We need a self-driving robot with a six-axis collaborative arm on it. It's for factories where people still carry totes from the store to the machines all shift. It brings a tote over on its own deck, loads and unloads the machine, and moves on. We'd build about 50 a year. The arm has to handle 25 kg, with the load's centre 100 mm out from the tool flange, and the flange must get at least 1.65 m from the shoulder. The flange is ISO 9409-1-50-4-M6. The deck takes a 600 x 400 mm tote and up to 3,900 N. It should drive at 1.8 m/s and run 3.5 hours at an average of 550 W, on our 48 V charging docks.

On the move it has to fit in 1.5 m length, 1.2 m width and 2.1 m height, and weigh no more than 550 kg empty. The floors have dips of up to 10 mm. People walk all round it, so it must see their legs from every side, and the safety functions need PL d. It stands at each machine for only a minute or two with nobody there to set it up. It mustn't tip or slide then, whichever way the arm points, with the deck full or empty. Nothing on the arm may hang loose and catch in a machine. Customers will change wheels and drives on their own floor, with hand tools and toe jacks that need 25 mm to get under.

We're a sheet-metal and machine shop: we cut, bend, weld and turn. We have no foundry and no moulding machines, so such parts come from outside on simple tooling. Two fitters put the whole robot together.

---

**What 25 kg at arm's length asks**

The load weighs 25 × 9.81 = 245 N. I make the links 910 mm (shoulder to elbow) and 800 mm (elbow to wrist), with 148 mm from wrist to flange face. That reaches 1,858 mm, so the 1.65 m doesn't need a dead-straight arm. Fully stretched, the load's centre is 1.958 m out and asks 245 × 1.958 = 480 N m of the shoulder. The arm's own weight adds an estimated 363, which makes 843 N m.

The same arm must not upset or turn a base that may carry nothing. Laden, the whole robot weighs 477 + 398 + 25 = 900 kg.

**Where the arm stands**

The platform is 1,200 x 900 mm. The control cabinet is 698 mm long. Placed centrally, it would leave 251 mm at each end, too little for a 400 mm tote. So cabinet and arm stand at the front, with the arm's axis 270 mm ahead of the middle, and the tote lies behind. The price is a light tail when the arm reaches ahead.

The load deck is therefore 6 mm steel. It weighs about 19 kg and holds the tail down with 19 × 9.81 × 0.77 = 144 N m about the front castors. It also spans the battery's hatch.

**Keeping a parked robot still**

Outriggers would have to be set down and lifted at every stop of a minute or two, and need clear floor round the robot. Ballast is limited to 73 kg by the mass target, and it doesn't cure sliding. J1 can give 1,147 N m at its peak, while the tyres hold about 285 N m in yaw at friction 0.6.

So the safety controller limits speed and ramps by payload and reach. With 25 kg beyond 1.5 m, each joint gets 15 % of its speed. Stretched ahead over an empty deck, the tail then stays down to an estimated further 320 N m, of which J2's ramp takes 42 and centrifugal force 10. J1's brake is deliberately weak: 1 N m × 160 = 160 N m at the joint, part of which stops the rotor itself. A brake of 2 N m would put up to 260 on the tyres, too near their 285 for a slippery floor. A pin in the motor carrier keeps J1's and J2's brakes from being swapped.

**Wheels that grip empty and laden**

Drive wheels fixed to a rigid frame with four castors would hang free over a 10 mm dip. To brake the laden robot at 2.3 m/s² with friction 0.6, plain sprung wheels need 900 × 2.3/(2 × 0.6) = 1,725 N each. That would take 3,450 N of the empty robot's 4,679 N and leave little on the castors.

Instead, each drive wheel shares a rocker with the rear castor behind it. The pivot is 280 mm from the wheel and 150 mm from the castor's swivel axis, so the tyre takes about 150/430 = 35 % of whatever the pivot carries. A 320 N spring on the nose adds grip: with the castor unloaded, it still presses the tyre with 320 × 435/280 = 497 N. The rocker swings ±4°, which is 30 mm between wheel and castor.

Each 48 V motor gives 2.4 N m through 20:1, rated 45 N m at the wheel. Two wheels of 100 mm radius push with 900 N, or 1.0 m/s² laden. At 4,200 rpm the speed is 2.2 m/s.

**Six joints, each against its load**

All joints use strain wave gears with frameless motors and hollow shafts. A planetary gear with 3 arcmin of play at the shoulder would let the flange move 1.6 mm.

- J1 lifts nothing. Its bearing takes about 860 N m of tilt, with the arm's sideways offset, and is rated for 1,150.
- J2 needs 843 N m and has 819 rated, 1,147 peak. Its brake holds 7 × 160 = 1,120.
- J3 needs 332 and has 420; its brake holds 640.
- J4 sees the load up to 289 mm off its axis, 71 N m plus the hand's weight, and has 315.
- J5 needs 62 and has 105; its brake holds 120.
- J6 has 40 N m, which holds 25 kg 163 mm off its axis. Its bearing sees 245 × 0.183 = 45 N m of a rated 64, so a load's centre much over 150 mm out is too far.

**Castings and seams**

The arm's housings and links are sand cast in A356. Turning the upper arm from solid would start with 56 kg of bar. Four housing patterns serve six joints, because J1 and J2 share one and J3 and J4 another. The links are round tubes with 5 mm walls, cast round one core and turned at both ends.

The shoulder's seams are bolted flanges. From the elbow on, a flange with outside screws would stand out past the housings. There a cuff takes the next piece's spigot, and a rubber band covers the radial screws. Radial dowels bear the shear: at the upper arm's spigot, 400 N m puts 4 × 400/(5 × 0.129) = 2.5 kN on a Ø6 dowel, or about 160 MPa beside its M4 pulling thread. Each pair is reamed together and stays a pair. Output flanges and rotor shafts are turned from C45.

**Chassis, skin and cabinet**

The chassis is laser-cut S235, welded, with the pivot holes reamed in line afterwards. The arm stands on a 20 mm plate on four 80 mm square tubes; its holes are also finished after welding.

The straight skirts are bent aluminium. The platform's round corners are moulded in 3 mm ABS, pulled along the diagonal so that simple two-part tools do. Small shells such as joint caps and the camera pod are sintered PA12, which needs no tool.

A 51 mm slot runs round the platform between the skirts. Two bought scanners with 270° of view stand in it at opposite corners. Two more scanners stand out of the cabinet's sides and set the width.

**Supply and cables**

The battery holds 48 × 52 = 2,496 Wh. Two power wires and a flat loom run from board to board through the hollow joints, whose tubes have bores of 27, 18 and 13 mm. Each tube turns with its joint's output and shields the cables from the rotor. Two safe lines reach every joint; opening either one removes the torque and lets springs close the brakes.

**Building and service**

Weld the chassis, pin in the rockers, fit castors, skirts and cabinet, then the drive tray from below and the battery from above. Joints are built on the bench and joined from foot to wrist, threading the harness at each one.

Four jack feet hang 40 mm above the floor, lower than the skirts. The front bay's floor drops out with its drives while the cabinet stays on. With one side raised 80 mm, there are 204 mm under the chassis plate. A 200 mm wheel then slides outward through a hatch and comes out.

**Against the brief**

The castor beam, the ballast and the capacitors asked for below aren't in the model yet, and hold up its release.

- 25 kg at 1.65 m: reach met, torque not shown yet. J2 holds at most 245 × 1.75 + 363 = 792 N m there, only 3 % under its rated 819. The arm's 363 is an estimate, so its parts must be weighed before release; above 390 they must get lighter.
- Full stretch, 1,858 mm: J2 is 3 % over its rating, so it may pass through but not wait.
- Tool flange: met, with four M6 on a 50 mm circle, a Ø31.5 centring bore and a Ø6 pin hole.
- Tote and 3,900 N: met. The guides stand 603 x 403 mm apart. With the whole load spread over the 312 mm wide hatch, the deck plate alone sees 3,900 × 312/8/(351 × 6²/6) = 72 MPa, of S235's 235.
- 1.8 m/s: met, 2.2.
- 3.5 h at 550 W on 48 V: met, 2,496/550 = 4.5 h with a new battery. With 20 % lost to ageing it still runs 0.8 × 2,496/550 = 3.6 h, where 42 Ah would give only 2.9. That leaves under 4 % for the protection board's cut-off, so the usable capacity has to be agreed with the battery's maker. The charging contacts, 241 mm up at the rear, must still be matched to your docks.
- Size with the arm folded: met, 1,352 x 1,044 x 1,870 mm of 1,500 x 1,200 x 2,100.
- 550 kg: met by estimate as modelled, 477 kg; to be weighed. The castor beam, capacitors and ballast must share the 73 kg left.
- 10 mm dips: not met yet. The drive wheels follow them, but the front castors are fixed to the chassis, so one may hang over a dip and let the robot rock. The two must share a pivoted cross-beam that locks before the arm moves; its room ahead of the front bay and the robot's stability while driving have to be worked out. The Ø80 castors take only low sills, and ramps are to be tested.
- Sight all round: met. Through the slot, 137 to 188 mm above the floor, each corner scanner's 270° covers the other's blind quarter.
- PL d: to be tested. The safety controller is rated for it; the whole chain needs assessing, the castor beam's lock included.
- No tipping or sliding: not met yet. Controlled moves hold by estimate, to be tested. But if J2's brake closes while it lowers 25 kg, a castor may lift up to about 6 mm for a moment. Ballast must prevent that; how much has to be worked out, within the 550 kg. J1's brake puts an estimated 130 N m at most on tyres that hold 285 at friction 0.6, so an emergency stop may turn the robot only where friction is below 0.6 × 130/285 = 0.27. That stays open until you tell us your floors' lowest friction, oil included; if it's lower, the tyres need more load. J1's brake needs about twice the angle of a 2 N m brake to stop the arm, an estimated 60° from full speed; the scanners' fields have still to be set to cover that.
- Nothing loose on the arm: met. A gripper's own lead plugs in beside the flange and could catch there, so it runs under a rubber band that sits in a groove round the tool module.
- Toe jacks: met, 40 mm on a flat floor. With one side's wheels in a 10 mm dip, the feet's outer edges sink by 10 × (264 + 395)/(2 × 264) = 12.5 mm, and with only a rear corner's wheels in it by about 13. That leaves 40 - 13 = 27 mm, where feet at 28 would leave 15. The skirts beside them keep 28.
- Wheels and drives changed on the customer's floor: met by layout, to be tried on the first robot.
- Two fitters: to be tested. The welded cabinet, about 75 kg, goes on by hoist.
- Your shop, 50 a year: met for the cut, bent, welded and turned parts. From outside come 400 castings a year off six patterns and 400 ABS corners off four tools, for which quotes must be got.

The main trade-off is slow heavy work at long reach. After a power failure there, the load may also sink an estimated 12 to 32 mm before the brakes hold. Their closing times must be measured on every joint of the first arm. Capacitors sized from those times must feed the arm's motors and boards, the safety controller and the safe lines until the brakes hold.

design.py (build123d, millimetres) builds the pieces and their assembly, and ends with product, the parts list, where each made piece names the folder of its shop programs. Its other words: bodies: what moves as one, the first standing still; joins: how the copies of a body hold; joints: a tree, each at 0 in the pose drawn; stops: copies that meet at the end of a range; couples: gears, screws, belts and cables; rolls: how it runs on the floor; springs: their two ends; cables: drawn only; order: each copy with the way it comes from, and how far; show: about six seconds of the product at work; along: threaded on before the wire is fixed; carries: the load of its use; yearly: how many are made in a year; spec: the ratings, loads, sizes and flows of such a product; drives: what moves each axis; tools: tool points with their payload. Part 1 of 5:

FILE: design.py
"""Mobile manipulator: a differential-drive platform, a control cabinet and a six-axis collaborative arm for 25 kg."""

import math
from contextlib import contextmanager
from functools import cache
from types import SimpleNamespace as Sizes

from build123d import *


# ---- Screws and fits
PITCH = {2: 0.4, 3: 0.5, 4: 0.7, 5: 0.8, 6: 1, 8: 1.25, 10: 1.5, 12: 1.75}
CLEAR = {2: 2.4, 3: 3.4, 4: 4.5, 5: 5.5, 6: 6.6, 8: 9, 10: 11}
HEAD = {2: 3.8, 3: 5.5, 4: 7, 5: 8.5, 6: 10, 8: 13, 10: 16}
KEY = {2: 1.5, 3: 2.5, 4: 3, 5: 4, 6: 5, 8: 6, 10: 8}
INSERT = Sizes(m=5, d=7, knurl=7.08, head=11, h=3)
BOARD_HOLE = {3: 3.2, 4: 4.3}
CLINCH_HOLE = {4: 5.4, 5: 6.4}
CLINCH_BODY = {4: 7.9, 5: 8.7}
DOWEL_L = {3: 10, 4: 12, 8: 20}
DIAMOND_PIN = {3: (2, 4), 4: (3, 6), 5: (3, 6), 6: (4, 8), 8: (6, 8)}  # by its head: the shank's diameter and length
DIAMOND = Sizes(under=0.02, waist=0.75, flank=30, depth=1.5, short=0.5)  # an f7 head with two narrow lands, so far short of a hole so many diameters deep
PULL_DOWEL = {4: (10, 2.5), 6: (12, 4)}  # length, and the thread that draws it out
PIN_OVER, REAMER_UNDER = 0.012, 0.01  # an m6 pin in a hole from an undersize dowel reamer
FINE = {8: 1, 12: 1, 16: 1.5, 19: 1, 20: 1.5, 22: 1}
PANEL_NUTS, PANEL_NUT_H = {16: 22, 19: 24, 20: 27, 22: 27}, 4  # thread and outside
LARGE_WASHER, GUIDE_WASHER = (8.4, 24, 2), (6.4, 18, 1.6)
SUNK_HEAD = 2.24  # ISO 10642 head over its thread
SINK = 0.3  # a countersunk head lies this far under a round face
SLIP = 0.04  # off a spigot that slides into its bore
BOND = 0.06  # play of a bonded seat
BEND = 3.2  # radius of a cable's bend, in diameters
LEAD = 0.5  # lead-in chamfer

# ---- Drive trains of the arm, along each joint's axis from its seam
# wire, lead: outside diameters of the bus's and the motor's wires; amps: the motor's rated and peak current through two phases
# The windings make 41 V or less at full speed, which leaves 7 V of the 48 for their resistance, the harness and the battery's sag
LARGE_TERMINAL = Sizes(name="Large terminal", m=4, w=10, pins=3, pin_pitch=4.44, pitch=14, amps=85)
SMALL_TERMINAL = Sizes(name="Small terminal", m=3, w=7, pins=2, pin_pitch=5.87, pitch=11, amps=50)
SHOULDER_DRIVE = Sizes(
    name="Shoulder", out_z=15, rollers_z=43, seat_z=94, rear_z=98, spigot=131, spigot_z=111,
    hub=94, hub_t=9, hub_z=102, hub_pcd=85, hub_m=4, hub_screw=12, collar=6, pilot=60, pilot_depth=62, bore=35,
    motor=115, air_gap_d=87, rotor_bore=72, stack_z=120, stack=50, winding=6.5, torque=8.2, amps=(56, 70),
    carrier=140, carrier_m=4, carrier_screw=12, wall_z=179, back_z=192, journal=40, bearing=52,
    brake=100, brake_plate=4, brake_torque=7, post_r=56, post_m=4, post=40, stud=12, holder_screw=20,
    tube=30, tube_wall=1.5, tube_seat=9, steady=37, board=130, terminal=LARGE_TERMINAL, motor_r=46, bus_r=54,
    bridge_screw=50, wire=6.2, lead=4.5, lead_r=59, lead_hole=12, grams=(1650, 620, 34, 900))
ELBOW_DRIVE = Sizes(
    name="Elbow", out_z=1, rollers_z=23, seat_z=58, rear_z=64, spigot=102, spigot_z=73,
    hub=68, hub_t=6, hub_z=66, hub_pcd=61, hub_m=3, hub_screw=10, collar=5, pilot=42, pilot_depth=32, bore=24,
    motor=94, air_gap_d=70, rotor_bore=51, stack_z=79, stack=26, winding=5, torque=3.7, amps=(37, 57),
    carrier=110, carrier_m=3, carrier_screw=10, wall_z=112, back_z=121, journal=30, bearing=42,
    brake=74, brake_plate=3, brake_torque=4, post_r=41, post_m=3, post=25, stud=8, holder_screw=20,
    tube=20, tube_wall=1, tube_seat=6, steady=27, board=100, terminal=LARGE_TERMINAL, motor_r=32, bus_r=40,
    bridge_screw=30, wire=4, lead=4, lead_r=45, lead_hole=11, grams=(640, 330, 26, 380))
WRIST_DRIVE = Sizes(
    name="Wrist", out_z=1, rollers_z=15, seat_z=37, rear_z=41, spigot=73, spigot_z=50,
    hub=50, hub_t=5, hub_z=46, hub_pcd=43, hub_m=3, hub_screw=8, collar=4, pilot=26, pilot_depth=22, bore=16,
    motor=70, air_gap_d=51, rotor_bore=34, stack_z=56, stack=18, winding=5, torque=1.25, amps=(14, 22),
    carrier=80, carrier_m=3, carrier_screw=8, wall_z=80, back_z=89, journal=20, bearing=32,
    brake=56, brake_plate=2, brake_torque=1, post_r=34, post_m=3, post=20, stud=7, holder_screw=20,
    tube=15, tube_wall=1, tube_seat=6, steady=21, board=78, terminal=SMALL_TERMINAL, motor_r=24, bus_r=30,
    bridge_screw=25, wire=2.6, lead=2.2, lead_r=33.5, lead_hole=7, grams=(235, 140, 18, 170))
HAND_DRIVE = Sizes(**vars(WRIST_DRIVE) | dict(
    name="Hand", seat_z=30, rear_z=34, spigot=51, spigot_z=43, hub=43, hub_z=48, hub_pcd=36, pilot=20, pilot_depth=4,
    motor=50, air_gap_d=35, rotor_bore=26, stack_z=61, stack=20, winding=3.5, torque=0.58, amps=(7, 12),
    carrier=58, wall_z=86, back_z=95, brake=43, brake_torque=0.8, post_r=25, tube_seat=4.5, board=74, motor_r=22, bus_r=28,
    lead=1.5, lead_r=25, lead_hole=5, grams=(145, 62, 18, 110)))
BEARING_W, STEADY_W, BOARD_T, HOLDER_H = 7, 4, 1.6, 13.5  # the steady is the cable tube's bearing
RING_T, RING_OVER, RING_GAP, READER = 4, 11, 3, (8, 8, 2.5)  # encoder rings and their read heads
BRANCH_PLUG, TUBE_PLUG, MOTOR_ANGLE, BRAKE_PLUG, BUS_ANGLE = 33, 88, 180, 268, 322  # round the board
PLUG = Sizes(pitch=2, w=4.5, socket=6, h=8, rim=7, loom=2.5, signal=12, brake=4)  # JST PH, mated; pins of the two kinds
LUG_Z, PIN_HOLE, THERMISTOR_HOLE = 6, 1.85, 3  # a ring lug's height over the board, and the holes for a terminal's pins
BRIDGE = Sizes(shelf=4, pad=3, play=1, over=4.5)  # leads the switches' heat into the motor carrier
PILOT_H, BOARD_PLAY, STEADY_PLAY, CARRIER_PLAY = 2, 3, 0.3, 0.15
BRAKE_FLAT, SLEEVE_WALL, MOUTH_SLEEVE = 0.6, 0.6, 10
CLAMP = Sizes(h=5.5, disc=1.2, wall=6.5, relief=0.4, slit=1, arm=3.5, lug=3.5, m=2, screw=8, angle=55)  # the output encoder ring's slit hub
TUBE_SKIM = 12  # the cable tube's end is turned true this far, for that hub and for the steady
HUB_SCREWS, CARRIER_SCREWS, POSTS = 4, 4, 3

# ---- Seams: a cuff takes the next piece's spigot, radial dowels bear the shear, radial screws hold it shut, and a band covers them
SEAM_GAP, SEAM_SLIP, BAND_T = 0.5, 0.1, 2
ELBOW_SEAM = Sizes(d=142, cuff=16, bore=129, trim=3, m=4, screws=10, screw=12, screw_z=9, dowel=6, dowel_z=7)
WRIST_SEAM = Sizes(d=104, cuff=11, bore=93, trim=0, m=3, screws=8, screw=10, screw_z=5.5, dowel=4, dowel_z=5)
HAND_SEAM = Sizes(d=108, cuff=12, bore=97, trim=2.5, m=3, screws=8, screw=10, screw_z=7, dowel=4, dowel_z=5.5)
TOOL_SEAM = Sizes(d=81, cuff=9, bore=70, trim=0, m=3, screws=6, screw=8, screw_z=4.6, dowel=4, dowel_z=4)
# The shoulder's seams are flanges, bolted from inside and clocked by a dowel
FLANGE = Sizes(d=180, gap=1.5, pilot=130, slip=0.1, pilot_h=4, pcd=164, m=8, screws=8, screw=20, grip=7.5, thread=17, start=22.5, access=14, dowel=8, dowel_in=11)

# ---- Joint housings: z runs from the seam to the cap, and the branch points along x
# rated: the reducer's limit for average torque, or what the motor gives through it at 71 % if that is less; peak: the reducer's repeated peak, or the drive's limit
# flange: the reducer's bearing ring and circular spline, which its screws pass. It runs back round the wave generator, as wide as a
#   catalogue spline or wider: 155 for size 45, 135 for size 40, 85 for size 25, 60 for size 17. body: the pilot behind it
#   The shoulder's set is 87 long from the output to the hub's face; its spline is the flange's last 19, and the carrier's screws lie behind the teeth
# tilt: the moment that the output bearing is rated for; the housing's bore runs on to sleeve_z round the motor carrier, and takes its heat
SHOULDER = Sizes(
    name="Shoulder", drive=SHOULDER_DRIVE, mouth=None, seam=None,
    neck=195, belly=201, shift=2.5, crease=34, crease_slant=25, ramp=14,
    branch=190, branch_z=134, branch_x=107, branch_wall=23, flare=20,
    rim=218, slant=17.5, top=280, top_d=187, dome=4, cap_r=86, cap_m=4, cap_screws=((40, 40), (90, 65), (142, 80)),
    reducer="Shoulder", size=45, ratio=160, rated=819, peak=1147, tilt=1150, grams=(7400, 1900, 800),
    flange=180, flange_t=63, body=140, ring=18, sleeve=148, sleeve_z=128, pcd=164, m=8, screws=8, screw=80,
    out=122, out_pcd=98, out_m=8, out_screws=8, out_screw=25, recess=116, floor=11.5)
ELBOW = Sizes(
    name="Elbow", drive=ELBOW_DRIVE, mouth=ELBOW_SEAM, seam=ELBOW_SEAM,
    neck=142, belly=147, shift=2, crease=22, crease_slant=25, ramp=9,
    branch=142, branch_z=82, branch_x=75, branch_wall=6, flare=9,
    rim=137, slant=16, top=173, top_d=132, dome=3, cap_r=60, cap_m=3, cap_screws=((45, 25), (135, 50)),
    reducer="Elbow", size=40, ratio=160, rated=420, peak=647, tilt=450, grams=(3000, 900, 300),
    flange=135, flange_t=45, body=110, ring=12, sleeve=116, sleeve_z=86, pcd=123, m=6, screws=12, screw=55,
    out=94, out_pcd=76, out_m=8, out_screws=8, out_screw=20, recess=100, floor=8.5)
ROLL = Sizes(**vars(ELBOW) | dict(reducer="Forearm", ratio=120, rated=315, peak=480))  # the same joint, geared faster
WRIST = Sizes(
    name="Wrist", drive=WRIST_DRIVE, mouth=WRIST_SEAM, seam=HAND_SEAM,
    neck=108, belly=112, shift=1.5, crease=16, crease_slant=30, ramp=7,
    branch=104, branch_z=61, branch_x=70, branch_wall=6, flare=7,
    rim=104, slant=17, top=134, top_d=99, dome=3, cap_r=45, cap_m=3, cap_screws=((45, 20), (135, 40)),
    reducer="Wrist", size=25, ratio=120, rated=105, peak=167, tilt=156, grams=(930, 330, 170),
    flange=99, flange_t=27, body=80, ring=11, sleeve=85, sleeve_z=58, pcd=90, m=4, screws=8, screw=35,
    out=66, out_pcd=52, out_m=5, out_screws=8, out_screw=16, recess=72, floor=8.5)
HAND = Sizes(
    name="Hand", drive=HAND_DRIVE, mouth=HAND_SEAM, seam=TOOL_SEAM,
    neck=81, belly=103, shift=0.5, crease=22, crease_slant=8, ramp=24,
    branch=108, branch_z=73, branch_x=75, branch_wall=6, flare=14,
    rim=121, slant=17, top=148, top_d=95, dome=2, cap_r=42.5, cap_m=3, cap_screws=((45, 20), (135, 40)),
    reducer="Hand", size=17, ratio=100, rated=40, peak=70, tilt=64, grams=(430, 130, 100),
    flange=74, flange_t=18, body=58, ring=9, sleeve=62, sleeve_z=48, pcd=66, m=3, screws=6, screw=25,
    out=46, out_pcd=36, out_m=4, out_screws=6, out_screw=12, recess=48, floor=6)
BASE_BRAKE = 1  # N m: J1 lifts nothing; its brake stops rotor and stretched arm sooner than the ramp does, and no harder than the tyres bear
# A pin in the motor carrier keys J1's and J2's brakes: it stands in one of two holes, and each brake has only its own
BRAKE_KEY = Sizes(d=3, r=38, pin_in=7, hole=9, angles={"Base": 60, "Shoulder": 90})
CAST_WALL, CAP_WALL, CAP_GAP, CAP_EDGE, NOTCH, LUG = 5, 2.5, 1, 4, 7, 22
GASKET_T, FELT_T = 1.5, 2  # before they are squeezed

# ---- Links and pose
UPPER_ARM, FOREARM = 910, 800  # axis to axis
UPPER_ROOT, UPPER_WAIST, UPPER_FLANGE, SLEEVE_H = 149.5, 126, 15, 19
FORE_WAIST = 112
BASE_ANGLE, ELBOW_ANGLE = 12, 149
ARM_Y, DECK_Z, DECK_T = -270, 620, 4
FOOT = Sizes(d=219, rim=21, root=201, h=97.5, bore=124, pcd=170, m=10, screws=6, screw=40, dowel=8, dowel_holes=(8.02, 8.2), flute=2.5, flute_d=50, facet=3, facet_z=6)
# ISO 9409-1-50-4-M6 tool flange
TOOL = Sizes(h=59.5, bore=62, floor=47.5, flange=63, flange_t=10, proud=6, pcd=50, m=6, centre=31.5, dowel=6, port_z=-26, pin=4, pin_in=5)
LEAD_BAND = Sizes(d=79, z=-57, w=8)  # its groove round the tool module
POD = Sizes(x=71, w=50, l=66, r=19, top=-6, seam=-50, bottom=-112, wall=2.5, neck=34, neck_z=-30, button_z=-37, column=25)
CAMERA_H = 44
BLANK = Sizes(hole=7.6, d=8, l=5, sunk=0.5)  # the driver's ways to the pod's screws, and the rubber plugs that shut them

# ---- Platform
HALF_W, HALF_L, END_Y, END_X = 450, 600, 537, 187
LOBE = [(222, -END_Y, 50), (308, -HALF_L, 70)]  # where the recessed end swings out to a corner
CORNER_R, CORNER_Y, SKIRT_GAP, SKIRT_T = 78, 270, 1.5, 3
SKIRT_Z, STEP_Z, SLOT_Z, UPPER_Z, TOP_Z = 43, 68, 137, 188, 287
RECESS_X, RECESS_Z, RECESS_DEPTH, FOOT_STEP = (233, 315), 223, 22, 14
RECESS_ROUND, RECESS_RAMP = 14, (355, 8)  # the wall's way into it: a radius inboard; outboard a ramp's start and depth
DRAFT, DRAFT_FROM, RUN_ON = 0.55, 390, 110
SKIRT_SPOTS = [(215, -517), (375, -578), (430, -300)]
END_SPOT, SIDE_SPOT, SKIRT_IN, SKIRT_FLANGE, BEAD = 100, 200, 20, 32, 5
CORE_X, CORE_Y, CORE_CUT, CORE_T = 362, 467, 90, 3
COVER = Sizes(t=1.5, proud=12, gap=1)  # in the slot, between the corner skirts' seams
PLATE_T, WEB_T, MID_T, FLOOR_Z, MID_Z = 8, 6, 10, 40, 124
TUB_X, TUB_Y, BAY_Y, CABLE_Z = 160, 461, 75, 240
LEDGE = Sizes(w=16, l=360, pitch=100, m=6)
WINDOW, DUCT = (300, 68, 12), Sizes(x=143, z=100, d=24, bore=18)  # cable ways through the chassis; an M12 plug passes the ducts
JACK = Sizes(x=370, y=340, z=40, w=40, wall=4, r=6, foot=50)  # posts for toe jacks, whose feet hang lower than the skirts
WHEEL_D, WHEEL_W, TRACK, RIM_D, TYRE_PRESS = 200, 50, 660, 160, 0.08
# Each swing arm is a rocker between a drive wheel and the castor behind it, so that the two share whatever the deck carries
SWING = Sizes(x=280, t=20, pivot_y=280, pivot_z=85, spring_y=-155, pad_z=93, pad=60, pad_t=15, foot_t=12, angle=4, hanger_x=320, pin=20, pin_end=16, bush=26, tube=40)
# The spring on the rocker's nose presses with 320 N: it keeps the tyre loaded when the arm reaches ahead over an empty deck
COIL = Sizes(d=38, wire=4.5, turns=25, free=251)
WHEEL_WELL, CASTOR_WELL = (-195, 235), (325, 481)  # in the mid plate, before and behind the pivot
# With the side jacked up 80 and its lower skirt and wheel cover off, a wheel slides off its gearbox through this hatch and drops out
HATCH = Sizes(l=210, h=50, x=390, r=10, cover=(256, 52), holes=(236, 22), m=4)
BUSH_FLANGE, BUSH_SEAT, END_PLAY, PIN_SHORT, HEAD_GAP, HUB_WEB = 3, 22, 0.3, 0.5, 1, 11
MOTOR_L, MOTOR_D, MOTOR_FLANGE = 185, 76, 10
GEARBOX = Sizes(d=120, l=70, nose=90, nose_l=40, out=70, out_l=46, pcd=106, out_pcd=50, ratio=20)
CASTOR = Sizes(x=264, front=-460, rear=430, h=104, plate=7, trail=24, d=80, w=48, crown=1, gap=7, holes=(124, 70), size=(146, 92))
SCANNER = Sizes(x=388, y=500, w=84, z=40, base=80, dome=82, top=178, pillars=((32, 64), (-36, -58)), holes=50, stud=9)
STRIP = Sizes(l=315, h=19, z=97.5)
PANEL = Sizes(display=(110, 57), display_z=241, stop=(-84, 237), legend=(39, 59), buttons=((-125, 250), (80, 256.5), (80, 218)), key=(113, 256.5), main=(113, 218))
LEGEND_T, GUARD_T = 1, 3
DOCK = Sizes(x=40, size=(120, 40), holes=(136, 30), depth=30)
LOAD_DECK = Sizes(y=102, t=6, rail=(560, 40, 20), rail_ys=(160, 320, 480), bolt_x=230)
GUIDE = Sizes(tote=(600, 400), play=1.5, leg=60, wall=14, rise=20, lead=(8, 14), foot=20, foot_t=6, screw=45)  # for a 600 x 400 Euro container
# Boxes on the floors: centre, length, width and height
BATTERY = Sizes(at=[(0, 278)], size=(270, 310, 200), holes=(200, 330), m=6, handle=(130, 38, 10), handle_y=110)
WHEEL_DRIVE = Sizes(at=[(-66, -160), (66, -160)], size=(110, 110, 55), holes=(80, 126), m=4)
POWER_UNIT = Sizes(at=[(0, -290)], size=(250, 90, 95), holes=(270, 60), m=4)
NAV_COMPUTER = Sizes(at=[(0, -398)], size=(230, 90, 70), holes=(250, 60), m=4)
ARM_CONTROLLER = Sizes(at=[(0, 5)], size=(460, 150, 240), holes=(484, 90), m=5)
COMPUTER = Sizes(at=[(300, -340)], size=(70, 170, 150), holes=(44, 190), m=4)
BRAKE_RESISTOR = Sizes(at=[(-300, -340)], size=(70, 170, 60), holes=(44, 190), m=4)
BACKUP = Sizes(at=[(300, -160)], size=(70, 110, 90), holes=(44, 130), m=4)

# ---- Cabinet
CABINET_X, NARROW_X, NARROW_Y, WIDE_Y, BACK_Y = 456, 375, -262, -415, 96
SHEET_T, BASE_T, FRAME_T, FRAME_W, DOOR_X, SEAM_X, SEAM = 2, 6, 6, 30, 195, 363, 1
POST = Sizes(w=80, wall=8, r=12, at=125)
ARM_PLATE = Sizes(w=350, t=20, bore=110)
HINGE = Sizes(x=-183, y=-525, m=5, bush=10, rib=5, lift=1.8, play=1, angle=85, tail=66, tail_angle=95)
RIB_RELIEF, STOP_BLOCK, PAD = Sizes(l=60, xs=range(70, 340, 83)), (16, 7), (30, 10, 4)
SIGN = Sizes(l=322, h=49, lean=14, z=532)
LATCH_Z, GLAND_Y, ESCUTCHEON = 379, -508, Sizes(d=34, tip=24, t=1.5)
RELEASE_BUTTON, BRAKE_SELECTOR, DRIVER_HOLE = (315, 500), (315, 450), 13  # on the rear panel, and in the base over the skirts' screws
LOCK_L, CAM_T, CAM_PLAY, KEEPER_T = 20, 2, 0.6, 4
SIDE_SCANNER = Sizes(y=-475, w=86, base=20, holes=70)
FAN = Sizes(y=-90, w=120, t=25, holes=105, guard=1.6)
RAIL = Sizes(l=370, z=470, plate=(380, 200), plate_t=4, holes=(250, 150))  # DIN EN 60715 rail 35 x 7.5
# On the rail: centre, width, height and depth
RAIL_UNITS = {"Loom fuses": (-172, 24, 85, 55), "Fuse block": (-135, 45, 85, 55), "Converter": (-75, 65, 125, 62), "Safety controller": (10, 95, 100, 62), "Network switch": (85, 45, 110, 60), "Arm contactor": (137, 50, 80, 62)}

# ---- Sizes that follow
UP, DOWN = (Align.CENTER, Align.CENTER, Align.MIN), (Align.CENTER, Align.CENTER, Align.MAX)
FLIP, HALF_TURN = Rot(180, 0, 0), Rot(0, 0, 180)
DIAGONAL, OTHER_DIAGONAL = (Rot(DRAFT, 0, 0) * Rot(0, 0, turn) for turn in (-45, 45))  # a corner skirt as it lies in its mould
BASE_Z, BAY_MIDDLE = TOP_Z + PLATE_T, (TUB_Y + BAY_Y) / 2
JACK_L = MID_Z - JACK.z - PLATE_T
PANEL_H = DECK_Z - BASE_Z - SEAM
PANEL_Z = DECK_Z - PANEL_H / 2
MOUNT_Z = DECK_Z - DECK_T
POST_L = MOUNT_Z - ARM_PLATE.t - BASE_Z - BASE_T
UPPER_L = UPPER_ARM - SHOULDER.branch_x - ELBOW.branch_x
FORE_L = FOREARM - ELBOW.branch_z - SEAM_GAP - ELBOW_SEAM.cuff - WRIST.branch_x
PIVOT_L = SWING.hanger_x - TUB_X - WEB_T - 2 * (BUSH_FLANGE + END_PLAY)
PIN_L = SWING.hanger_x + PLATE_T + HEAD_GAP - TUB_X - PIN_SHORT
BUSH_L = HINGE.lift + HINGE.rib + 0.2
SPRING_L = TOP_Z - SWING.pad_z - SWING.pad_t
SWING_LIFT = round((SWING.pivot_y - SWING.spring_y + 12) * math.tan(math.radians(SWING.angle)), 1)
GUIDE_L = SPRING_L + SWING.pad_t + SWING_LIFT
WHEEL_IN = (TRACK - WHEEL_W) / 2 - SWING.x
POD_SEAT = POD.x - POD.w / 2 + 5
END_L, END_DEPTH, SIDE_L, SIDE_DEPTH = 2 * END_X, END_Y - CORE_Y, 2 * CORNER_Y - SKIRT_GAP, HALF_W - CORE_X
LOCK_CAM_Z = -LOCK_L - 0.1 - CAM_T
KEEPER_Y = -END_Y - LOCK_CAM_Z - CAM_T - CAM_PLAY - KEEPER_T
for s in (ELBOW_SEAM, WRIST_SEAM, HAND_SEAM, TOOL_SEAM):
    s.dowel_hole = s.dowel - REAMER_UNDER
for d in (SHOULDER_DRIVE, ELBOW_DRIVE, WRIST_DRIVE, HAND_DRIVE):
    d.board_z = d.back_z + d.brake_plate + d.post
    d.board_top = d.board_z + BOARD_T
    d.brake_bore = d.journal - 1
    d.tube_z = d.out_z - d.tube_seat
    d.tube_l = d.board_top + HOLDER_H - d.tube_z
    d.bridge_h = d.board_z - BRIDGE.pad - d.back_z
    d.bridge_w = 2 * (d.terminal.pitch + BRIDGE.over)
    d.bridge_x = ((d.journal + RING_OVER + 3) // 2, d.carrier // 2 + 2)  # its inner and its outer end
    d.arch = math.ceil(1.25 * d.lead_hole + 1)


# ---------------------------------------------------------------- sketches, holes and patterns

def section(*corners):
    """Half section of a turned shape through corners (diameter, z); a third number chamfers the corner."""
    spots, points = [Vector(c[0] / 2, 0, c[1]) for c in corners], []
    for k, (corner, spot) in enumerate(zip(corners, spots)):
        neighbours = (spots[k - 1], spots[(k + 1) % len(spots)])
        points += [spot + (n - spot).normalized() * corner[2] for n in neighbours] if corner[2:] else [spot]
    return Face(Wire.make_polygon(points))


def turned(*corners):
    return Solid.revolve(section(*corners), 360, Axis.Z)


def annulus(bore, outer, z0, z1):
    return section((bore, z0), (outer, z0), (outer, z1), (bore, z1))


def outline(corners, z=0):
    """A flat face through corners (x, y); a third number rounds the corner."""
    spots, runs = [Vector(c[0], c[1], z) for c in corners], []
    for k, (corner, spot) in enumerate(zip(corners, spots)):
        back, on = ((n - spot).normalized() for n in (spots[k - 1], spots[(k + 1) % len(spots)]))
        r, half = corner[2] if corner[2:] else 0, math.radians(back.get_angle(on)) / 2
        crown = spot + (back + on).normalized() * (r / math.sin(half) - r) if r else spot
        runs.append((spot + back * (r / math.tan(half)), crown, spot + on * (r / math.tan(half))))
    edges = []
    for k, run in enumerate(runs):
        edges.append(Edge.make_line(runs[k - 1][2], run[0]))
        if (run[0] - run[2]).length > 1e-6:
            edges.append(Edge.make_three_point_arc(*run))
    return Face(Wire(edges))


def inset(corners, by, closed=True):
    """The corners of the line that runs so far to the left of the given one."""
    spots, moved = [Vector(c[0], c[1]) for c in corners], []
    for k, (corner, spot) in enumerate(zip(corners, spots)):
        come, go = (spot - spots[k - 1]).normalized(), (spots[(k + 1) % len(spots)] - spot).normalized()
        if not closed:
            come, go = go if k == 0 else come, come if k == len(spots) - 1 else go
        left = Vector(-come.Y - go.Y, come.X + go.X) / (1 + come.dot(go))
        r = max(corner[2] - math.copysign(1, come.cross(go).Z) * by, 1) if corner[2:] and corner[2] else 0
        moved.append((spot.X + left.X * by, spot.Y + left.Y * by, r))
    return moved


def bent(corners, t, z=0):
    """Section of a sheet whose outer face follows the corners, with the metal on their left."""
    return outline([*corners, *inset(corners, t, closed=False)[::-1]], z)


def other_side(corners):
    return [(-c[0], *c[1:]) for c in corners[::-1]]


def other_end(corners):
    return [(c[0], -c[1], *c[2:]) for c in corners[::-1]]


def raised(face, h, mode=Mode.ADD):
    extrude(face, h, dir=(0, 0, 1), mode=mode)


def drilled(d, depth):
    Cylinder(d / 2, depth, align=DOWN, mode=Mode.SUBTRACT)


def tapped(m, depth):
    """A blind thread, and its tap drill two pitches deeper."""
    core = m - PITCH[m]
    add(turned((0, 0), (m, 0), (m, -depth), (core, -depth), (core, -depth - 2 * PITCH[m]), (0, -depth - 2 * PITCH[m])), mode=Mode.SUBTRACT)


def countersunk(m, depth, sink=0.0):
    top = SUNK_HEAD * m + 2 * sink
    add(turned((0, 1), (top + 2, 1), (CLEAR[m], (CLEAR[m] - top) / 2), (CLEAR[m], -depth), (0, -depth)), mode=Mode.SUBTRACT)


def circle_of(count, pcd, z, start=0, turn=Location()):
    return [Rot(0, 0, start + k * 360 / count) * Pos(pcd / 2, 0, z) * turn for k in range(count)]


def radial(count, d, z, start=0):
    return circle_of(count, d, z, start, Rot(0, 90, 0))


def corners_of(size, z=0, at=(0, 0), turn=Location()):
    return [Pos(at[0] + x * size[0] / 2, at[1] + y * size[1] / 2, z) * turn for x in (-1, 1) for y in (-1, 1)]


def spots_at(points, z=0):
    return [Pos(x, y, z) for x, y in points]


def hexagon(across, z):
    return Face(Wire.make_polygon([(across / math.sqrt(3) * math.cos(k * math.pi / 3), across / math.sqrt(3) * math.sin(k * math.pi / 3), z) for k in range(6)]))


def slab(l, w, r, z=0, at=(0, 0)):
    return outline([(at[0] + x * l / 2, at[1] + y * w / 2, r) for x, y in ((-1, -1), (1, -1), (1, 1), (-1, 1))], z)


# ---------------------------------------------------------------- standard parts
# Screws are of grade 10.9 or better, and those in metal are set with medium threadlocker

@cache
def make_cap_screw(m, length):  # ISO 4762
    with BuildPart() as screw:
        revolve(section((0, -length), (m, -length, 0.1 * m), (m, 0), (HEAD[m], 0), (HEAD[m], m), (0, m)))
        raised(hexagon(KEY[m], m / 2), m, Mode.SUBTRACT)
    return screw.part


@cache
def make_sunk_screw(m, length):  # ISO 10642
    with BuildPart() as screw:
        revolve(section((0, -length), (m, -length, 0.1 * m), (m, (1 - SUNK_HEAD) * m / 2), (SUNK_HEAD * m, 0), (0, 0)))
        raised(hexagon(0.62 * m, -0.4 * m), m, Mode.SUBTRACT)
    return screw.part


@cache
def make_button_screw(m, length):  # ISO 7380
    with BuildPart() as screw:
        revolve(section((0, -length), (m, -length, 0.1 * m), (m, 0), (1.75 * m, 0), (1.75 * m, 0.1 * m), (1.35 * m, 0.4 * m), (0.8 * m, 0.55 * m), (0, 0.55 * m)))
        raised(hexagon(0.62 * m, 0.2 * m), m, Mode.SUBTRACT)
    return screw.part


def make_lock_nut(m):  # ISO 10511
    with BuildPart() as nut:
        raised(hexagon(HEAD[m], 0), 0.8 * m)
        revolve(section((0, 0), (1.65 * m, 0), (1.65 * m, 1.25 * m, 0.12 * m), (0, 1.25 * m)))
        Cylinder(m / 2, 1.25 * m, align=UP, mode=Mode.SUBTRACT)
    return nut.part


@cache
def make_tapping_screw(d, length):
    with BuildPart() as screw:
        revolve(section((0, -length), (0.2 * d, -length), (d, 0.8 * d - length), (d, 0), (1.9 * d, 0), (1.9 * d, 0.83 * d, 0.3 * d), (0, 0.83 * d)))
    return screw.part


@cache
def make_dowel(d, length):  # ISO 2338
    with BuildPart() as pin:
        revolve(section((0, 0), (d, 0, 0.1 * d), (d, length, 0.1 * d), (0, length)))
    return pin.part


@cache
def make_pull_dowel(d):
    """Its tapped end is z = 0."""
    length, m = PULL_DOWEL[d]
    with BuildPart() as pin:
        revolve(section((0, -length), (d + PIN_OVER, -length, 0.12 * d), (d + PIN_OVER, 0, 0.2), (0.8 * m, 0), (0.8 * m, -1.5 * m), (0, -1.5 * m)))
    return pin.part


def diamond_head(d):
    return DIAMOND.depth * d - DIAMOND.short


def diamond_seat(d):
    return DIAMOND_PIN[d][0] - REAMER_UNDER


@cache
def make_diamond_pin(d):
    """Clocks what a pilot centres: its head bears along y, and is relieved along x, which points at the pilot.
    It is pressed in to its shoulder at z = 0, and the blind hole over its head keeps it there."""
    (shank, length), head, waist = DIAMOND_PIN[d], diamond_head(d), DIAMOND.waist * d / 2
    tip = waist / math.tan(math.radians(DIAMOND.flank))
    with BuildPart() as pin:
        revolve(section((0, -length), (shank + PIN_OVER, -length, 0.15 * shank), (shank + PIN_OVER, 0), (d - DIAMOND.under, 0), (d - DIAMOND.under, head, 0.15 * d), (0, head)))
        with BuildSketch():
            Circle(d)
            Polygon((waist, 0), (0, tip), (-waist, 0), (0, -tip), mode=Mode.SUBTRACT)
        extrude(amount=head, mode=Mode.SUBTRACT)
    return pin.part


@cache
def make_ring(bore, outer, h):
    """Washers, inserts, ring nuts and seals."""
    with BuildPart() as ring:
        revolve(annulus(bore, outer, 0, h))
    return ring.part


def make_panel_nut(m):
    return make_ring(m, PANEL_NUTS[m], PANEL_NUT_H)


@cache
def make_clinch_nut(m):
    with BuildPart() as nut:
        revolve(section((m, -0.9), (CLINCH_HOLE[m], -0.9), (CLINCH_HOLE[m], 0), (CLINCH_BODY[m], 0), (CLINCH_BODY[m], 2), (m, 2)))
    return nut.part


def make_cable_sleeve(d, length):
    """Lines a hole; its flange stands on z = 0."""
    bore, flange = d - 2 * SLEEVE_WALL, 1.25 * d
    with BuildPart() as sleeve:
        revolve(section((bore, -length), (d, -length, 0.2), (d, 0), (flange, 0), (flange, 1), (bore, 1, 0.3)))
    return sleeve.part


def make_insert():
    with BuildPart() as insert:
        revolve(section((INSERT.m, 0.2 - SKIRT_T), (INSERT.knurl, 0.2 - SKIRT_T, 0.3), (INSERT.knurl, 0), (INSERT.head, 0), (INSERT.head, INSERT.h), (INSERT.m, INSERT.h)))
    return insert.part


# ---------------------------------------------------------------- the arm's skin

def slant_plane(x, z, angle):
    a = math.radians(angle)
    return Plane((x, 0, z), x_dir=(math.cos(a), 0, math.sin(a)), z_dir=(-math.sin(a), 0, math.cos(a)))


def slant_ring(d, x, z, angle=0):
    """Where a slanted plane cuts an upright cylinder."""
    return Wire.make_ellipse(d / 2 / math.cos(math.radians(angle)), d / 2, slant_plane(x, z, angle))


def rim_plane(j):
    return slant_plane(-j.shift, j.rim, j.slant)


def rim_height(j, x):
    return j.rim + (x + j.shift) * math.tan(math.radians(j.slant))


def branch(j):
    """The branch's face, with z pointing out of it."""
    return Pos(j.branch_x, 0, j.branch_z) * Rot(0, 90, 0)


def barrel(j, wall=0):
    """A neck at the seam, and a slanted step up to the belly round the motor."""
    crease = j.crease + j.neck / 2 * math.tan(math.radians(j.crease_slant))
    return Solid.make_loft([
        slant_ring(j.neck - 2 * wall, 0, 0),
        slant_ring(j.neck - 2 * wall, 0, crease, j.crease_slant),
        slant_ring(j.belly - 2 * wall, -j.shift, crease + j.ramp, j.crease_slant),
        slant_ring(j.belly - 2 * wall, -j.shift, j.top + 10 + wall)], ruled=True)


def blend(j, rows=8, around=32):
    """The branch: it leaves its round face square, and sweeps out until it lies along the barrel."""
    def sweep_line(angle):
        across, up = math.cos(angle), math.sin(angle)
        wrap, z = math.radians(88) * across * (0.75 + 0.25 * across ** 2), j.branch_z + up * (j.branch / 2 + j.flare)
        crease = j.crease + j.neck / 2 * (1 + math.cos(wrap)) * math.tan(math.radians(j.crease_slant))
        swell = min(max((z - crease - 0.2 * j.ramp) / 28, 0), 1)
        swell *= swell * (3 - 2 * swell)
        r = (j.neck + swell * (j.belly - j.neck)) / 2 - 0.7
        start = Vector(j.branch_x, across * j.branch / 2, j.branch_z + up * j.branch / 2)
        end = Vector(r * math.cos(wrap) - swell * j.shift, r * math.sin(wrap), z)
        along = Vector(-math.sin(wrap) * 1.2 * across, math.cos(wrap) * 1.2 * across, up).normalized()
        pull = 0.4 * (end - start).length
        return Edge.make_bezier(start, start - Vector(min(pull, 0.75 * (start.X - end.X)), 0, 0), end - along * pull, end)

    def loop(points):
        return Wire([Edge.make_spline(points, periodic=True, parameters=list(range(around + 1)))])

    lines = [sweep_line(2 * math.pi * k / around - math.pi / 2) for k in range(around)]
    loops = [loop([line @ (k / rows) for line in lines]) for k in range(rows + 1)]
    buried = loop([Vector(-j.shift - 6, 0.7 * (line @ 1).Y, (line @ 1).Z) for line in lines])
    faces = [*Shell.make_loft(loops).faces(), *Shell.make_loft([loops[-1], buried], ruled=True).faces()]
    return Solid(Shell([*faces, Face(loops[0]), Face(buried)]))


def cap_spots(j):
    """Each cap screw's place and length; they stand in pairs about the branch."""
    return [(Rot(0, 0, side * angle) * Pos(j.cap_r, 0, j.top - NOTCH), length) for angle, length in j.cap_screws for side in (1, -1)]


def lugs(j, w, z0, z1):
    """Webs of width w from the wall to the cap screws."""
    web = Face(Wire([Edge.make_three_point_arc((0, w / 2), (-w / 2, 0), (0, -w / 2)), *Wire.make_polygon([(0, -w / 2), (30, -w / 2), (30, w / 2), (0, w / 2)], close=False).edges()]))
    return [Pos(0, 0, z0(s.position.X) - s.position.Z) * s * Solid.extrude(web, (0, 0, z1 - z0(s.position.X))) for s, _ in cap_spots(j)]


def passage(j):
    return (j.mouth.bore if j.mouth else FLANGE.pilot) - 10


def housing_skin(j):
    return barrel(j).fuse(blend(j))


def housing_room(j):
    """The cored room: barrel and branch, down to the ring that carries the reducer. In the branch it goes on down, outside the reducer's wall."""
    wide, ring = min(j.branch, j.belly, j.neck + 14) - 2 * CAST_WALL - 3, j.drive.seat_z + j.ring
    with BuildPart() as room:
        add(barrel(j, CAST_WALL).split(Plane.XY.offset(ring)))
        with Locations(branch(j) * Pos(0, 0, -j.branch_wall)):
            Cylinder(wide / 2, j.branch_x - j.branch_wall, align=DOWN)
            Cylinder(j.branch / 2 + 2, j.branch_wall, align=UP, mode=Mode.SUBTRACT)
        with Locations(branch(j) * Pos(0, 0, -j.branch_wall - 2)):
            Cylinder(passage(j) / 2, j.branch_wall + 30, align=UP)
        Cylinder(j.flange / 2 + CAST_WALL, ring, align=UP, mode=Mode.SUBTRACT)
        Cylinder(j.sleeve / 2, j.sleeve_z, align=UP, mode=Mode.SUBTRACT)
        add(lugs(j, 2 * j.cap_m + 3, lambda x: rim_height(j, x) - LUG, j.top + 20), mode=Mode.SUBTRACT)
    return room.part


def cuff(s):
    """A seam's cuff, standing on z = 0."""
    return turned((s.bore, 0), (s.d - 2 * BAND_T, 0), (s.d - 2 * BAND_T, s.cuff), (s.bore, s.cuff, LEAD))


def seam_spots(s, d, z=0):
    return radial(s.screws, d, z + s.screw_z, 180 / s.screws)


def seam_thread(s):
    return s.screw - (s.d - 2 * BAND_T - s.bore) / 2 + 2


def seam_dowels(s, d, z=0):  # in every other gap between the screws
    return radial(s.screws // 2, d, z + s.dowel_z)


def dowel_depth(s):
    """How far a seam's dowel holes run into the spigot."""
    return PULL_DOWEL[s.dowel][0] - (s.d - 2 * BAND_T - s.bore) / 2 + 1.5


def pierce_cuff(s, at):
    """Countersinks for a seam's screws, and holes for its dowels."""
    with Locations([at * spot for spot in seam_spots(s, s.d - 2 * BAND_T)]):
        countersunk(s.m, 6, SINK)
    with Locations([at * spot for spot in seam_dowels(s, s.d - 2 * BAND_T)]):
        drilled(s.dowel_hole, 6)


def flange_spots(z, turn=Location()):
    return circle_of(FLANGE.screws, FLANGE.pcd, z, FLANGE.start, turn)


def flange_dowel(z):
    return Pos(-FLANGE.pcd / 2, 0, z)


def case_dowel(j, z):  # clocks the reducer; in the shoulder it stands between a screw and a driver's hole
    return Rot(0, 0, (180 if j.seam else 90) / j.screws) * Pos(j.pcd / 2, 0, z)


def reducer_bore(j):
    """A counterbore for the reducer's flange, and one H7 bore for its body and the motor carrier."""
    seat, end = j.drive.seat_z, j.sleeve_z + 1
    return section((0, 0), (j.flange + 1.4, 0), (j.flange + 0.4, LEAD), (j.flange + 0.4, seat), (j.body + 1, seat), (j.body, seat + LEAD), (j.body, end), (0, end))


def housing(j):
    seat = j.drive.seat_z
    with BuildPart() as casting:
        add(housing_skin(j))
        split(bisect_by=rim_plane(j), keep=Keep.BOTTOM)
        add(housing_room(j), mode=Mode.SUBTRACT)
        revolve(reducer_bore(j), mode=Mode.SUBTRACT)
        with Locations(circle_of(j.screws, j.pcd, seat, turn=FLIP)):
            drilled(j.m, j.ring + 1)
        with Locations(case_dowel(j, seat) * FLIP):
            drilled(diamond_seat(j.m), j.ring + 1)
        if j.mouth:
            add(branch(j) * cuff(j.mouth))
            pierce_cuff(j.mouth, branch(j))
        else:
            add(branch(j) * turned((0, 0), (FLANGE.pilot + 1, 0), (FLANGE.pilot, -LEAD), (FLANGE.pilot, -FLANGE.pilot_h - 1), (0, -FLANGE.pilot_h - 1)), mode=Mode.SUBTRACT)
            with Locations([branch(j) * s for s in flange_spots(0)]):
                tapped(FLANGE.m, FLANGE.thread)
            with Locations(branch(j) * flange_dowel(0)):
                drilled(FLANGE.dowel, FLANGE.dowel_in + 2)
            with Locations(flange_spots(seat, FLIP)):  # a long driver reaches the flange's screws through these
                drilled(FLANGE.access, j.ring + 1)
        with Locations([Pos(s.position.X, s.position.Y, rim_height(j, s.position.X) + 1) for s, _ in cap_spots(j)]):
            tapped(j.cap_m, 15)
    return casting.part


def cap_form(j, wall=0):
    d, top_d, top, edge = j.belly - 2 * wall, j.top_d - 2 * wall, j.top - wall, CAP_EDGE - wall
    step = j.rim + 0.4 * (j.top - j.rim)
    sides = Solid.make_loft([
        slant_ring(d + 1, -j.shift, j.rim - wall, j.slant),
        slant_ring(d - 1, -j.shift, step, 0.6 * j.slant),
        slant_ring(d - 3.5, -j.shift, step + 1.5, 0.6 * j.slant),
        slant_ring(top_d, 0, top - edge)], ruled=True)
    r, turn = top_d / 2, edge * (1 - math.sqrt(0.5))
    crown = Wire([
        Edge.make_line((0, 0, top - edge), (r, 0, top - edge)),
        Edge.make_three_point_arc((r, 0, top - edge), (r - turn, 0, top - turn), (r - edge, 0, top)),
        Edge.make_three_point_arc((r - edge, 0, top), ((r - edge) / 2, 0, top + 0.75 * j.dome), (0, 0, top + j.dome)),
        Edge.make_line((0, 0, top + j.dome), (0, 0, top - edge))])
    return sides.fuse(Solid.revolve(Face(crown), 360, Axis.Z))


def cap(j):
    with BuildPart() as room:
        add(cap_form(j, CAP_WALL))
        add(lugs(j, HEAD[j.cap_m] + 4, lambda x: j.rim - 50, j.top + 20), mode=Mode.SUBTRACT)
    with BuildPart() as collars:  # they stop the cap on the rim when the gasket is squeezed by a third
        with Locations([s for s, _ in cap_spots(j)]):
            Cylinder(j.cap_m / 2 + 1.25, j.top, align=DOWN)
        split(bisect_by=rim_plane(j))
    with BuildPart() as shell:
        add(cap_form(j))
        add(room.part, mode=Mode.SUBTRACT)
        split(bisect_by=rim_plane(j).offset(CAP_GAP))
        add(collars.part)
        add(lugs(j, HEAD[j.cap_m] + 1, lambda x: j.top - NOTCH, j.top + 20), mode=Mode.SUBTRACT)
        with Locations([s for s, _ in cap_spots(j)]):
            drilled(CLEAR[j.cap_m], j.top)
    return shell.part


def gasket(j):
    stretch = 1 / math.cos(math.radians(j.slant))
    spots = [((s.position.X + j.shift) * stretch, s.position.Y) for s, _ in cap_spots(j)]
    with BuildPart() as seal:
        with BuildSketch():
            Ellipse(j.belly / 2 * stretch, j.belly / 2)
            Ellipse((j.belly / 2 - CAST_WALL) * stretch, j.belly / 2 - CAST_WALL, mode=Mode.SUBTRACT)
            for x, y in spots:
                with Locations(Pos(x, y) * Rot(0, 0, math.degrees(math.atan2(y, x)))):
                    SlotCenterPoint((8, 0), (0, 0), 2 * j.cap_m + 4)
                    Circle(j.cap_m / 2 + 1.7, mode=Mode.SUBTRACT)
            Ellipse(j.belly / 2 * stretch - 0.1, j.belly / 2 - 0.1, mode=Mode.INTERSECT)
        extrude(amount=GASKET_T)
    return seal.part


def band_bore(s):
    """Under size, so that the band grips its cuff."""
    return s.d - 2 * BAND_T - 1.5

def band(s, trim):
    with BuildPart() as ring:
        revolve(annulus(band_bore(s), s.d, 0, s.cuff - trim))
    return ring.part


def trim_ring(s):
    with BuildPart() as ring:
        revolve(annulus(s.d - 2 * BAND_T + 0.1, s.d + 1, 0, s.trim))
    return ring.part


def waisted(d0, z0, waist, d1, z1):
    """Half section of a solid between two round ends, whose side is one arc through the waist."""
    side = Edge.make_three_point_arc((d0 / 2, 0, z0), (waist / 2, 0, (z0 + z1) / 2), (d1 / 2, 0, z1))
    ends = Wire.make_polygon([(d1 / 2, 0, z1), (0, 0, z1), (0, 0, z0), (d0 / 2, 0, z0)], close=False)
    return Face(Wire([side, *ends.edges()]))


def upper_arm_skin(wall=0):
    return waisted(UPPER_ROOT - 2 * wall, UPPER_FLANGE + SLEEVE_H, UPPER_WAIST - 2 * wall, ELBOW_SEAM.d - 2 * wall, UPPER_L - ELBOW_SEAM.cuff - wall * 3)


def upper_arm_room():
    root, end = UPPER_FLANGE + SLEEVE_H, UPPER_L - ELBOW_SEAM.cuff - 3 * CAST_WALL
    with BuildPart() as room:
        revolve(upper_arm_skin(CAST_WALL))
        revolve(section((0, -20), (passage(SHOULDER), -20), (passage(SHOULDER), 8), (UPPER_ROOT - 2 * CAST_WALL, root), (0, root)))
        revolve(section((0, end), (ELBOW_SEAM.d - 2 * CAST_WALL, end), (ELBOW_SEAM.bore - 16, end + 12), (ELBOW_SEAM.bore - 16, UPPER_L + 20), (0, UPPER_L + 20)))
    return room.part


def make_upper_arm():
    s, root, shoulder = ELBOW_SEAM, UPPER_FLANGE + SLEEVE_H, UPPER_L - ELBOW_SEAM.cuff
    with BuildPart() as arm:
        revolve(upper_arm_skin())
        revolve(section((0, -FLANGE.pilot_h), (FLANGE.pilot - FLANGE.slip, -FLANGE.pilot_h, LEAD), (FLANGE.pilot - FLANGE.slip, 0), (SHOULDER.branch, 0, 1), (SHOULDER.branch, UPPER_FLANGE, 3), (UPPER_ROOT, UPPER_FLANGE), (UPPER_ROOT, root), (0, root)))
        revolve(section((0, shoulder), (s.bore - SEAM_SLIP, shoulder), (s.bore - SEAM_SLIP, UPPER_L, LEAD), (0, UPPER_L)))
        add(upper_arm_room(), mode=Mode.SUBTRACT)
        with Locations(flange_spots(UPPER_FLANGE)):
            drilled(CLEAR[FLANGE.m], UPPER_FLANGE)
        with Locations([Pos(0, 0, UPPER_L) * FLIP * spot for spot in seam_spots(s, s.bore - SEAM_SLIP)]):
            drilled(s.m, 12)
        with Locations([Pos(0, 0, UPPER_L) * FLIP * spot for spot in seam_dowels(s, s.bore - SEAM_SLIP)]):
            drilled(s.dowel_hole, 12)
        with Locations(flange_dowel(UPPER_FLANGE)):
            drilled(FLANGE.dowel + 0.02, UPPER_FLANGE)
    return arm.part


def make_shoulder_sleeve():
    """Covers the screws at the upper arm's root."""
    wide, bore = SHOULDER.branch - 6, UPPER_ROOT + 1.6
    with BuildPart() as sleeve:
        revolve(section((wide - 3, 0), (wide, 0), (wide, 2), (bore + 16, 10), (bore + 4, SLEEVE_H), (bore, SLEEVE_H), (bore, 6), (wide - 13, 5.5), (wide - 3, 1.2)))
    return sleeve.part


def forearm_skin(wall=0):
    return waisted(WRIST_SEAM.d - 2 * wall, WRIST_SEAM.cuff + 3 * wall, FORE_WAIST - 2 * wall, ELBOW_SEAM.d - 2 * wall, FORE_L - 3 * wall)


def forearm_room():
    start, end = WRIST_SEAM.cuff + 3 * CAST_WALL, FORE_L - 3 * CAST_WALL
    with BuildPart() as room:
        revolve(forearm_skin(CAST_WALL))
        revolve(section((0, -20), (WRIST_SEAM.bore - 14, -20), (WRIST_SEAM.bore - 14, start - 12), (WRIST_SEAM.d - 2 * CAST_WALL, start), (0, start)))
        revolve(section((0, end), (ELBOW_SEAM.d - 2 * CAST_WALL, end), (passage(ELBOW), end + 10), (passage(ELBOW), FORE_L + 30), (0, FORE_L + 30)))
    return room.part


def make_forearm():
    s = WRIST_SEAM
    with BuildPart() as arm:
        revolve(forearm_skin())
        revolve(section((0, 0), (s.bore - SEAM_SLIP, 0, LEAD), (s.bore - SEAM_SLIP, s.cuff), (0, s.cuff)))
        add(forearm_room(), mode=Mode.SUBTRACT)
        add(Pos(0, 0, FORE_L) * cuff(ELBOW_SEAM))
        pierce_cuff(ELBOW_SEAM, Pos(0, 0, FORE_L))
        with Locations(seam_spots(s, s.bore - SEAM_SLIP)):
            drilled(s.m, 10)
        with Locations(seam_dowels(s, s.bore - SEAM_SLIP)):
            drilled(s.dowel_hole, 10)
    return arm.part


def foot_spots(z, turn=Location()):
    return circle_of(FOOT.screws, FOOT.pcd, z, turn=turn)


def foot_dowels(z, turn=Location()):
    return circle_of(2, FOOT.pcd, z, 90, turn)


def flute_spots():
    return circle_of(4, FOOT.root + FOOT.flute_d - 2 * FOOT.flute - 5, FOOT.rim, 45)


def make_foot():
    with BuildPart() as foot:
        revolve(section((FOOT.bore, 0, 1), (FOOT.d, 0, 1), (FOOT.d, FOOT.rim, 3), (FOOT.root, FOOT.rim), (SHOULDER.neck, FOOT.h), (FLANGE.pilot, FOOT.h, LEAD),
                        (FLANGE.pilot, FOOT.h - FLANGE.pilot_h - 1), (FOOT.bore, FOOT.h - FLANGE.pilot_h - 1)))
        with Locations(flute_spots()):
            Cylinder(FOOT.flute_d / 2, FOOT.h, align=UP, mode=Mode.SUBTRACT)
        with Locations(circle_of(4, FOOT.d, FOOT.facet_z, 45)):  # the rim has a flat under each flute
            Box(2 * FOOT.facet, FOOT.d / 2, FOOT.rim, align=UP, mode=Mode.SUBTRACT)
        with Locations(Rot(0, 0, BASE_ANGLE) * flange_dowel(FOOT.h)):
            drilled(FLANGE.dowel, FLANGE.dowel_in + 2)
        with Locations([Rot(0, 0, BASE_ANGLE) * s for s in flange_spots(FOOT.h)]):
            tapped(FLANGE.m, FLANGE.thread)
        with Locations(foot_spots(0, FLIP)):
            tapped(FOOT.m, 24)
        for spot, d in zip(foot_dowels(0, FLIP), FOOT.dowel_holes):  # one dowel places it, the other only clocks it
            with Locations(spot):
                drilled(d, 12)
    return foot.part


# ---------------------------------------------------------------- inside a joint

def reducer_screws(j):
    return circle_of(j.screws, j.pcd, j.drive.seat_z - j.flange_t, turn=FLIP)


def output_screws(j, z):
    return circle_of(j.out_screws, j.out_pcd, z, turn=FLIP)


def dowel_spot(j, z):
    return Rot(0, 0, 180 / j.out_screws) * Pos(j.out_pcd / 2, 0, z)


def carrier_screws(d, across):
    return radial(CARRIER_SCREWS, across, (d.rear_z + d.spigot_z) / 2, 45)


def hub_screws(d, z):
    return circle_of(HUB_SCREWS, d.hub_pcd, z)


def post_spots(d, z):
    return circle_of(POSTS, 2 * d.post_r, z)


def key_spot(brake, z):
    return Rot(0, 0, BRAKE_KEY.angles[brake]) * Pos(BRAKE_KEY.r, 0, z)


def key_holes(d):
    return [key_spot(brake, d.back_z) for brake in BRAKE_KEY.angles if d is SHOULDER_DRIVE]


def make_reducer_case(j):
    d, front = j.drive, j.drive.seat_z - j.flange_t
    with BuildPart() as case:
        revolve(section((j.out + 0.2, d.out_z + 3), (j.body, d.out_z + 3), (j.body, front), (j.flange, front), (j.flange, d.seat_z), (j.body - SLIP, d.seat_z), (j.body - SLIP, d.rear_z, LEAD),
                        (d.spigot - SLIP, d.rear_z), (d.spigot - SLIP, d.spigot_z, LEAD), (d.bore + 6.2, d.spigot_z), (d.bore + 6.2, d.rollers_z + 0.1), (j.out + 0.2, d.rollers_z + 0.1)))
        revolve(annulus(d.bore, d.hub + 4, d.hub_z - d.hub_t - 0.1, d.spigot_z + 1), mode=Mode.SUBTRACT)
        with Locations(reducer_screws(j)):
            drilled(CLEAR[j.m], j.flange_t)
        with Locations(case_dowel(j, d.seat_z)):
            drilled(j.m + 0.02, DIAMOND.depth * j.m)
        with Locations(carrier_screws(d, d.spigot)):
            drilled(d.carrier_m, d.carrier_screw)
        if not j.seam:
            with Locations(flange_spots(d.seat_z)):
                drilled(FLANGE.access, j.flange_t)
    return case.part


def make_reducer_output(j):
    d = j.drive
    with BuildPart() as output:
        revolve(section((d.bore + 6.2, d.out_z), (j.out - SLIP, d.out_z, LEAD), (j.out - SLIP, d.rollers_z), (d.bore + 6.2, d.rollers_z)))
        with Locations(output_screws(j, d.out_z)):
            drilled(j.out_m, j.out_screw - j.floor + 2)
        with Locations(dowel_spot(j, d.out_z) * FLIP):
            drilled(j.out_m, DIAMOND.depth * j.out_m)
    return output.part


def make_wave_generator(d):
    with BuildPart() as generator:
        revolve(section((d.bore, d.out_z + 1), (d.bore + 6, d.out_z + 1), (d.bore + 6, d.hub_z - d.hub_t), (d.hub, d.hub_z - d.hub_t), (d.hub, d.hub_z), (d.pilot - SLIP, d.hub_z),
                        (d.pilot - SLIP, d.hub_z + PILOT_H, 0.3), (d.bore, d.hub_z + PILOT_H)))
        with Locations(hub_screws(d, d.hub_z)):
            drilled(d.hub_m, d.hub_t)
    return generator.part


def flange_end(j):
    return -SEAM_GAP - j.seam.cuff if j.seam else -FLANGE.gap - FLANGE.pilot_h


def output_flange(j):
    d, end, back = j.drive, flange_end(j), j.drive.out_z + PILOT_H
    if j.seam:
        outside = [(j.seam.bore - SEAM_SLIP, end, LEAD), (j.seam.bore - SEAM_SLIP, back, LEAD)]
    else:
        outside = [(FLANGE.pilot - FLANGE.slip, end, LEAD), (FLANGE.pilot - FLANGE.slip, -FLANGE.gap), (FLANGE.d - 1, -FLANGE.gap, LEAD), (FLANGE.d - 1, back, LEAD)]
    mouth = d.tube - 2 * d.tube_wall
    with BuildPart() as flange:
        revolve(section((j.recess, d.out_z - j.floor), (j.recess, end, LEAD), *outside, (j.out, back, LEAD), (j.out, d.out_z), (d.tube + BOND, d.out_z, LEAD),
                        (d.tube + BOND, d.tube_z), (mouth, d.tube_z), (mouth, d.out_z - j.floor, LEAD)))
        with Locations(output_screws(j, d.out_z - j.floor)):
            drilled(CLEAR[j.out_m], j.floor)
        with Locations(dowel_spot(j, d.out_z)):
            drilled(diamond_seat(j.out_m), j.floor)
        if j.seam:
            with Locations(seam_spots(j.seam, j.seam.bore - SEAM_SLIP, end)):
                tapped(j.seam.m, seam_thread(j.seam))
            with Locations(seam_dowels(j.seam, j.seam.bore - SEAM_SLIP, end)):
                drilled(j.seam.dowel_hole, dowel_depth(j.seam))
        else:
            with Locations(HALF_TURN * flange_dowel(back)):
                drilled(FLANGE.dowel + 0.02, back - end)
            with Locations(flange_spots(back)):
                drilled(CLEAR[FLANGE.m], back - end)
                drilled(HEAD[FLANGE.m] + 1, back + FLANGE.gap - FLANGE.grip)
    return flange.part


def cable_tube(d):
    """Turns with the output: it shields the harness from the rotor and carries the output encoder's ring. Its far end runs in a bearing."""
    bore, journal, shoulder = d.tube - 2 * d.tube_wall, d.tube - 0.02, d.tube_l - TUBE_SKIM
    with BuildPart() as tube:
        revolve(section((bore, 0), (d.tube, 0), (d.tube, shoulder - LEAD), (journal, shoulder), (journal, d.tube_l, 0.2), (bore, d.tube_l, 0.4)))
    return tube.part


def brake_flats(d, play=0):
    """What the two flats that drive the brake take off its bore."""
    return [spot * Solid.extrude(slab(4, d.journal, 0, at=(2, 0)), (0, 0, d.post + d.brake_plate)) for spot in circle_of(2, d.brake_bore - 2 * BRAKE_FLAT - play, d.back_z, 90)]
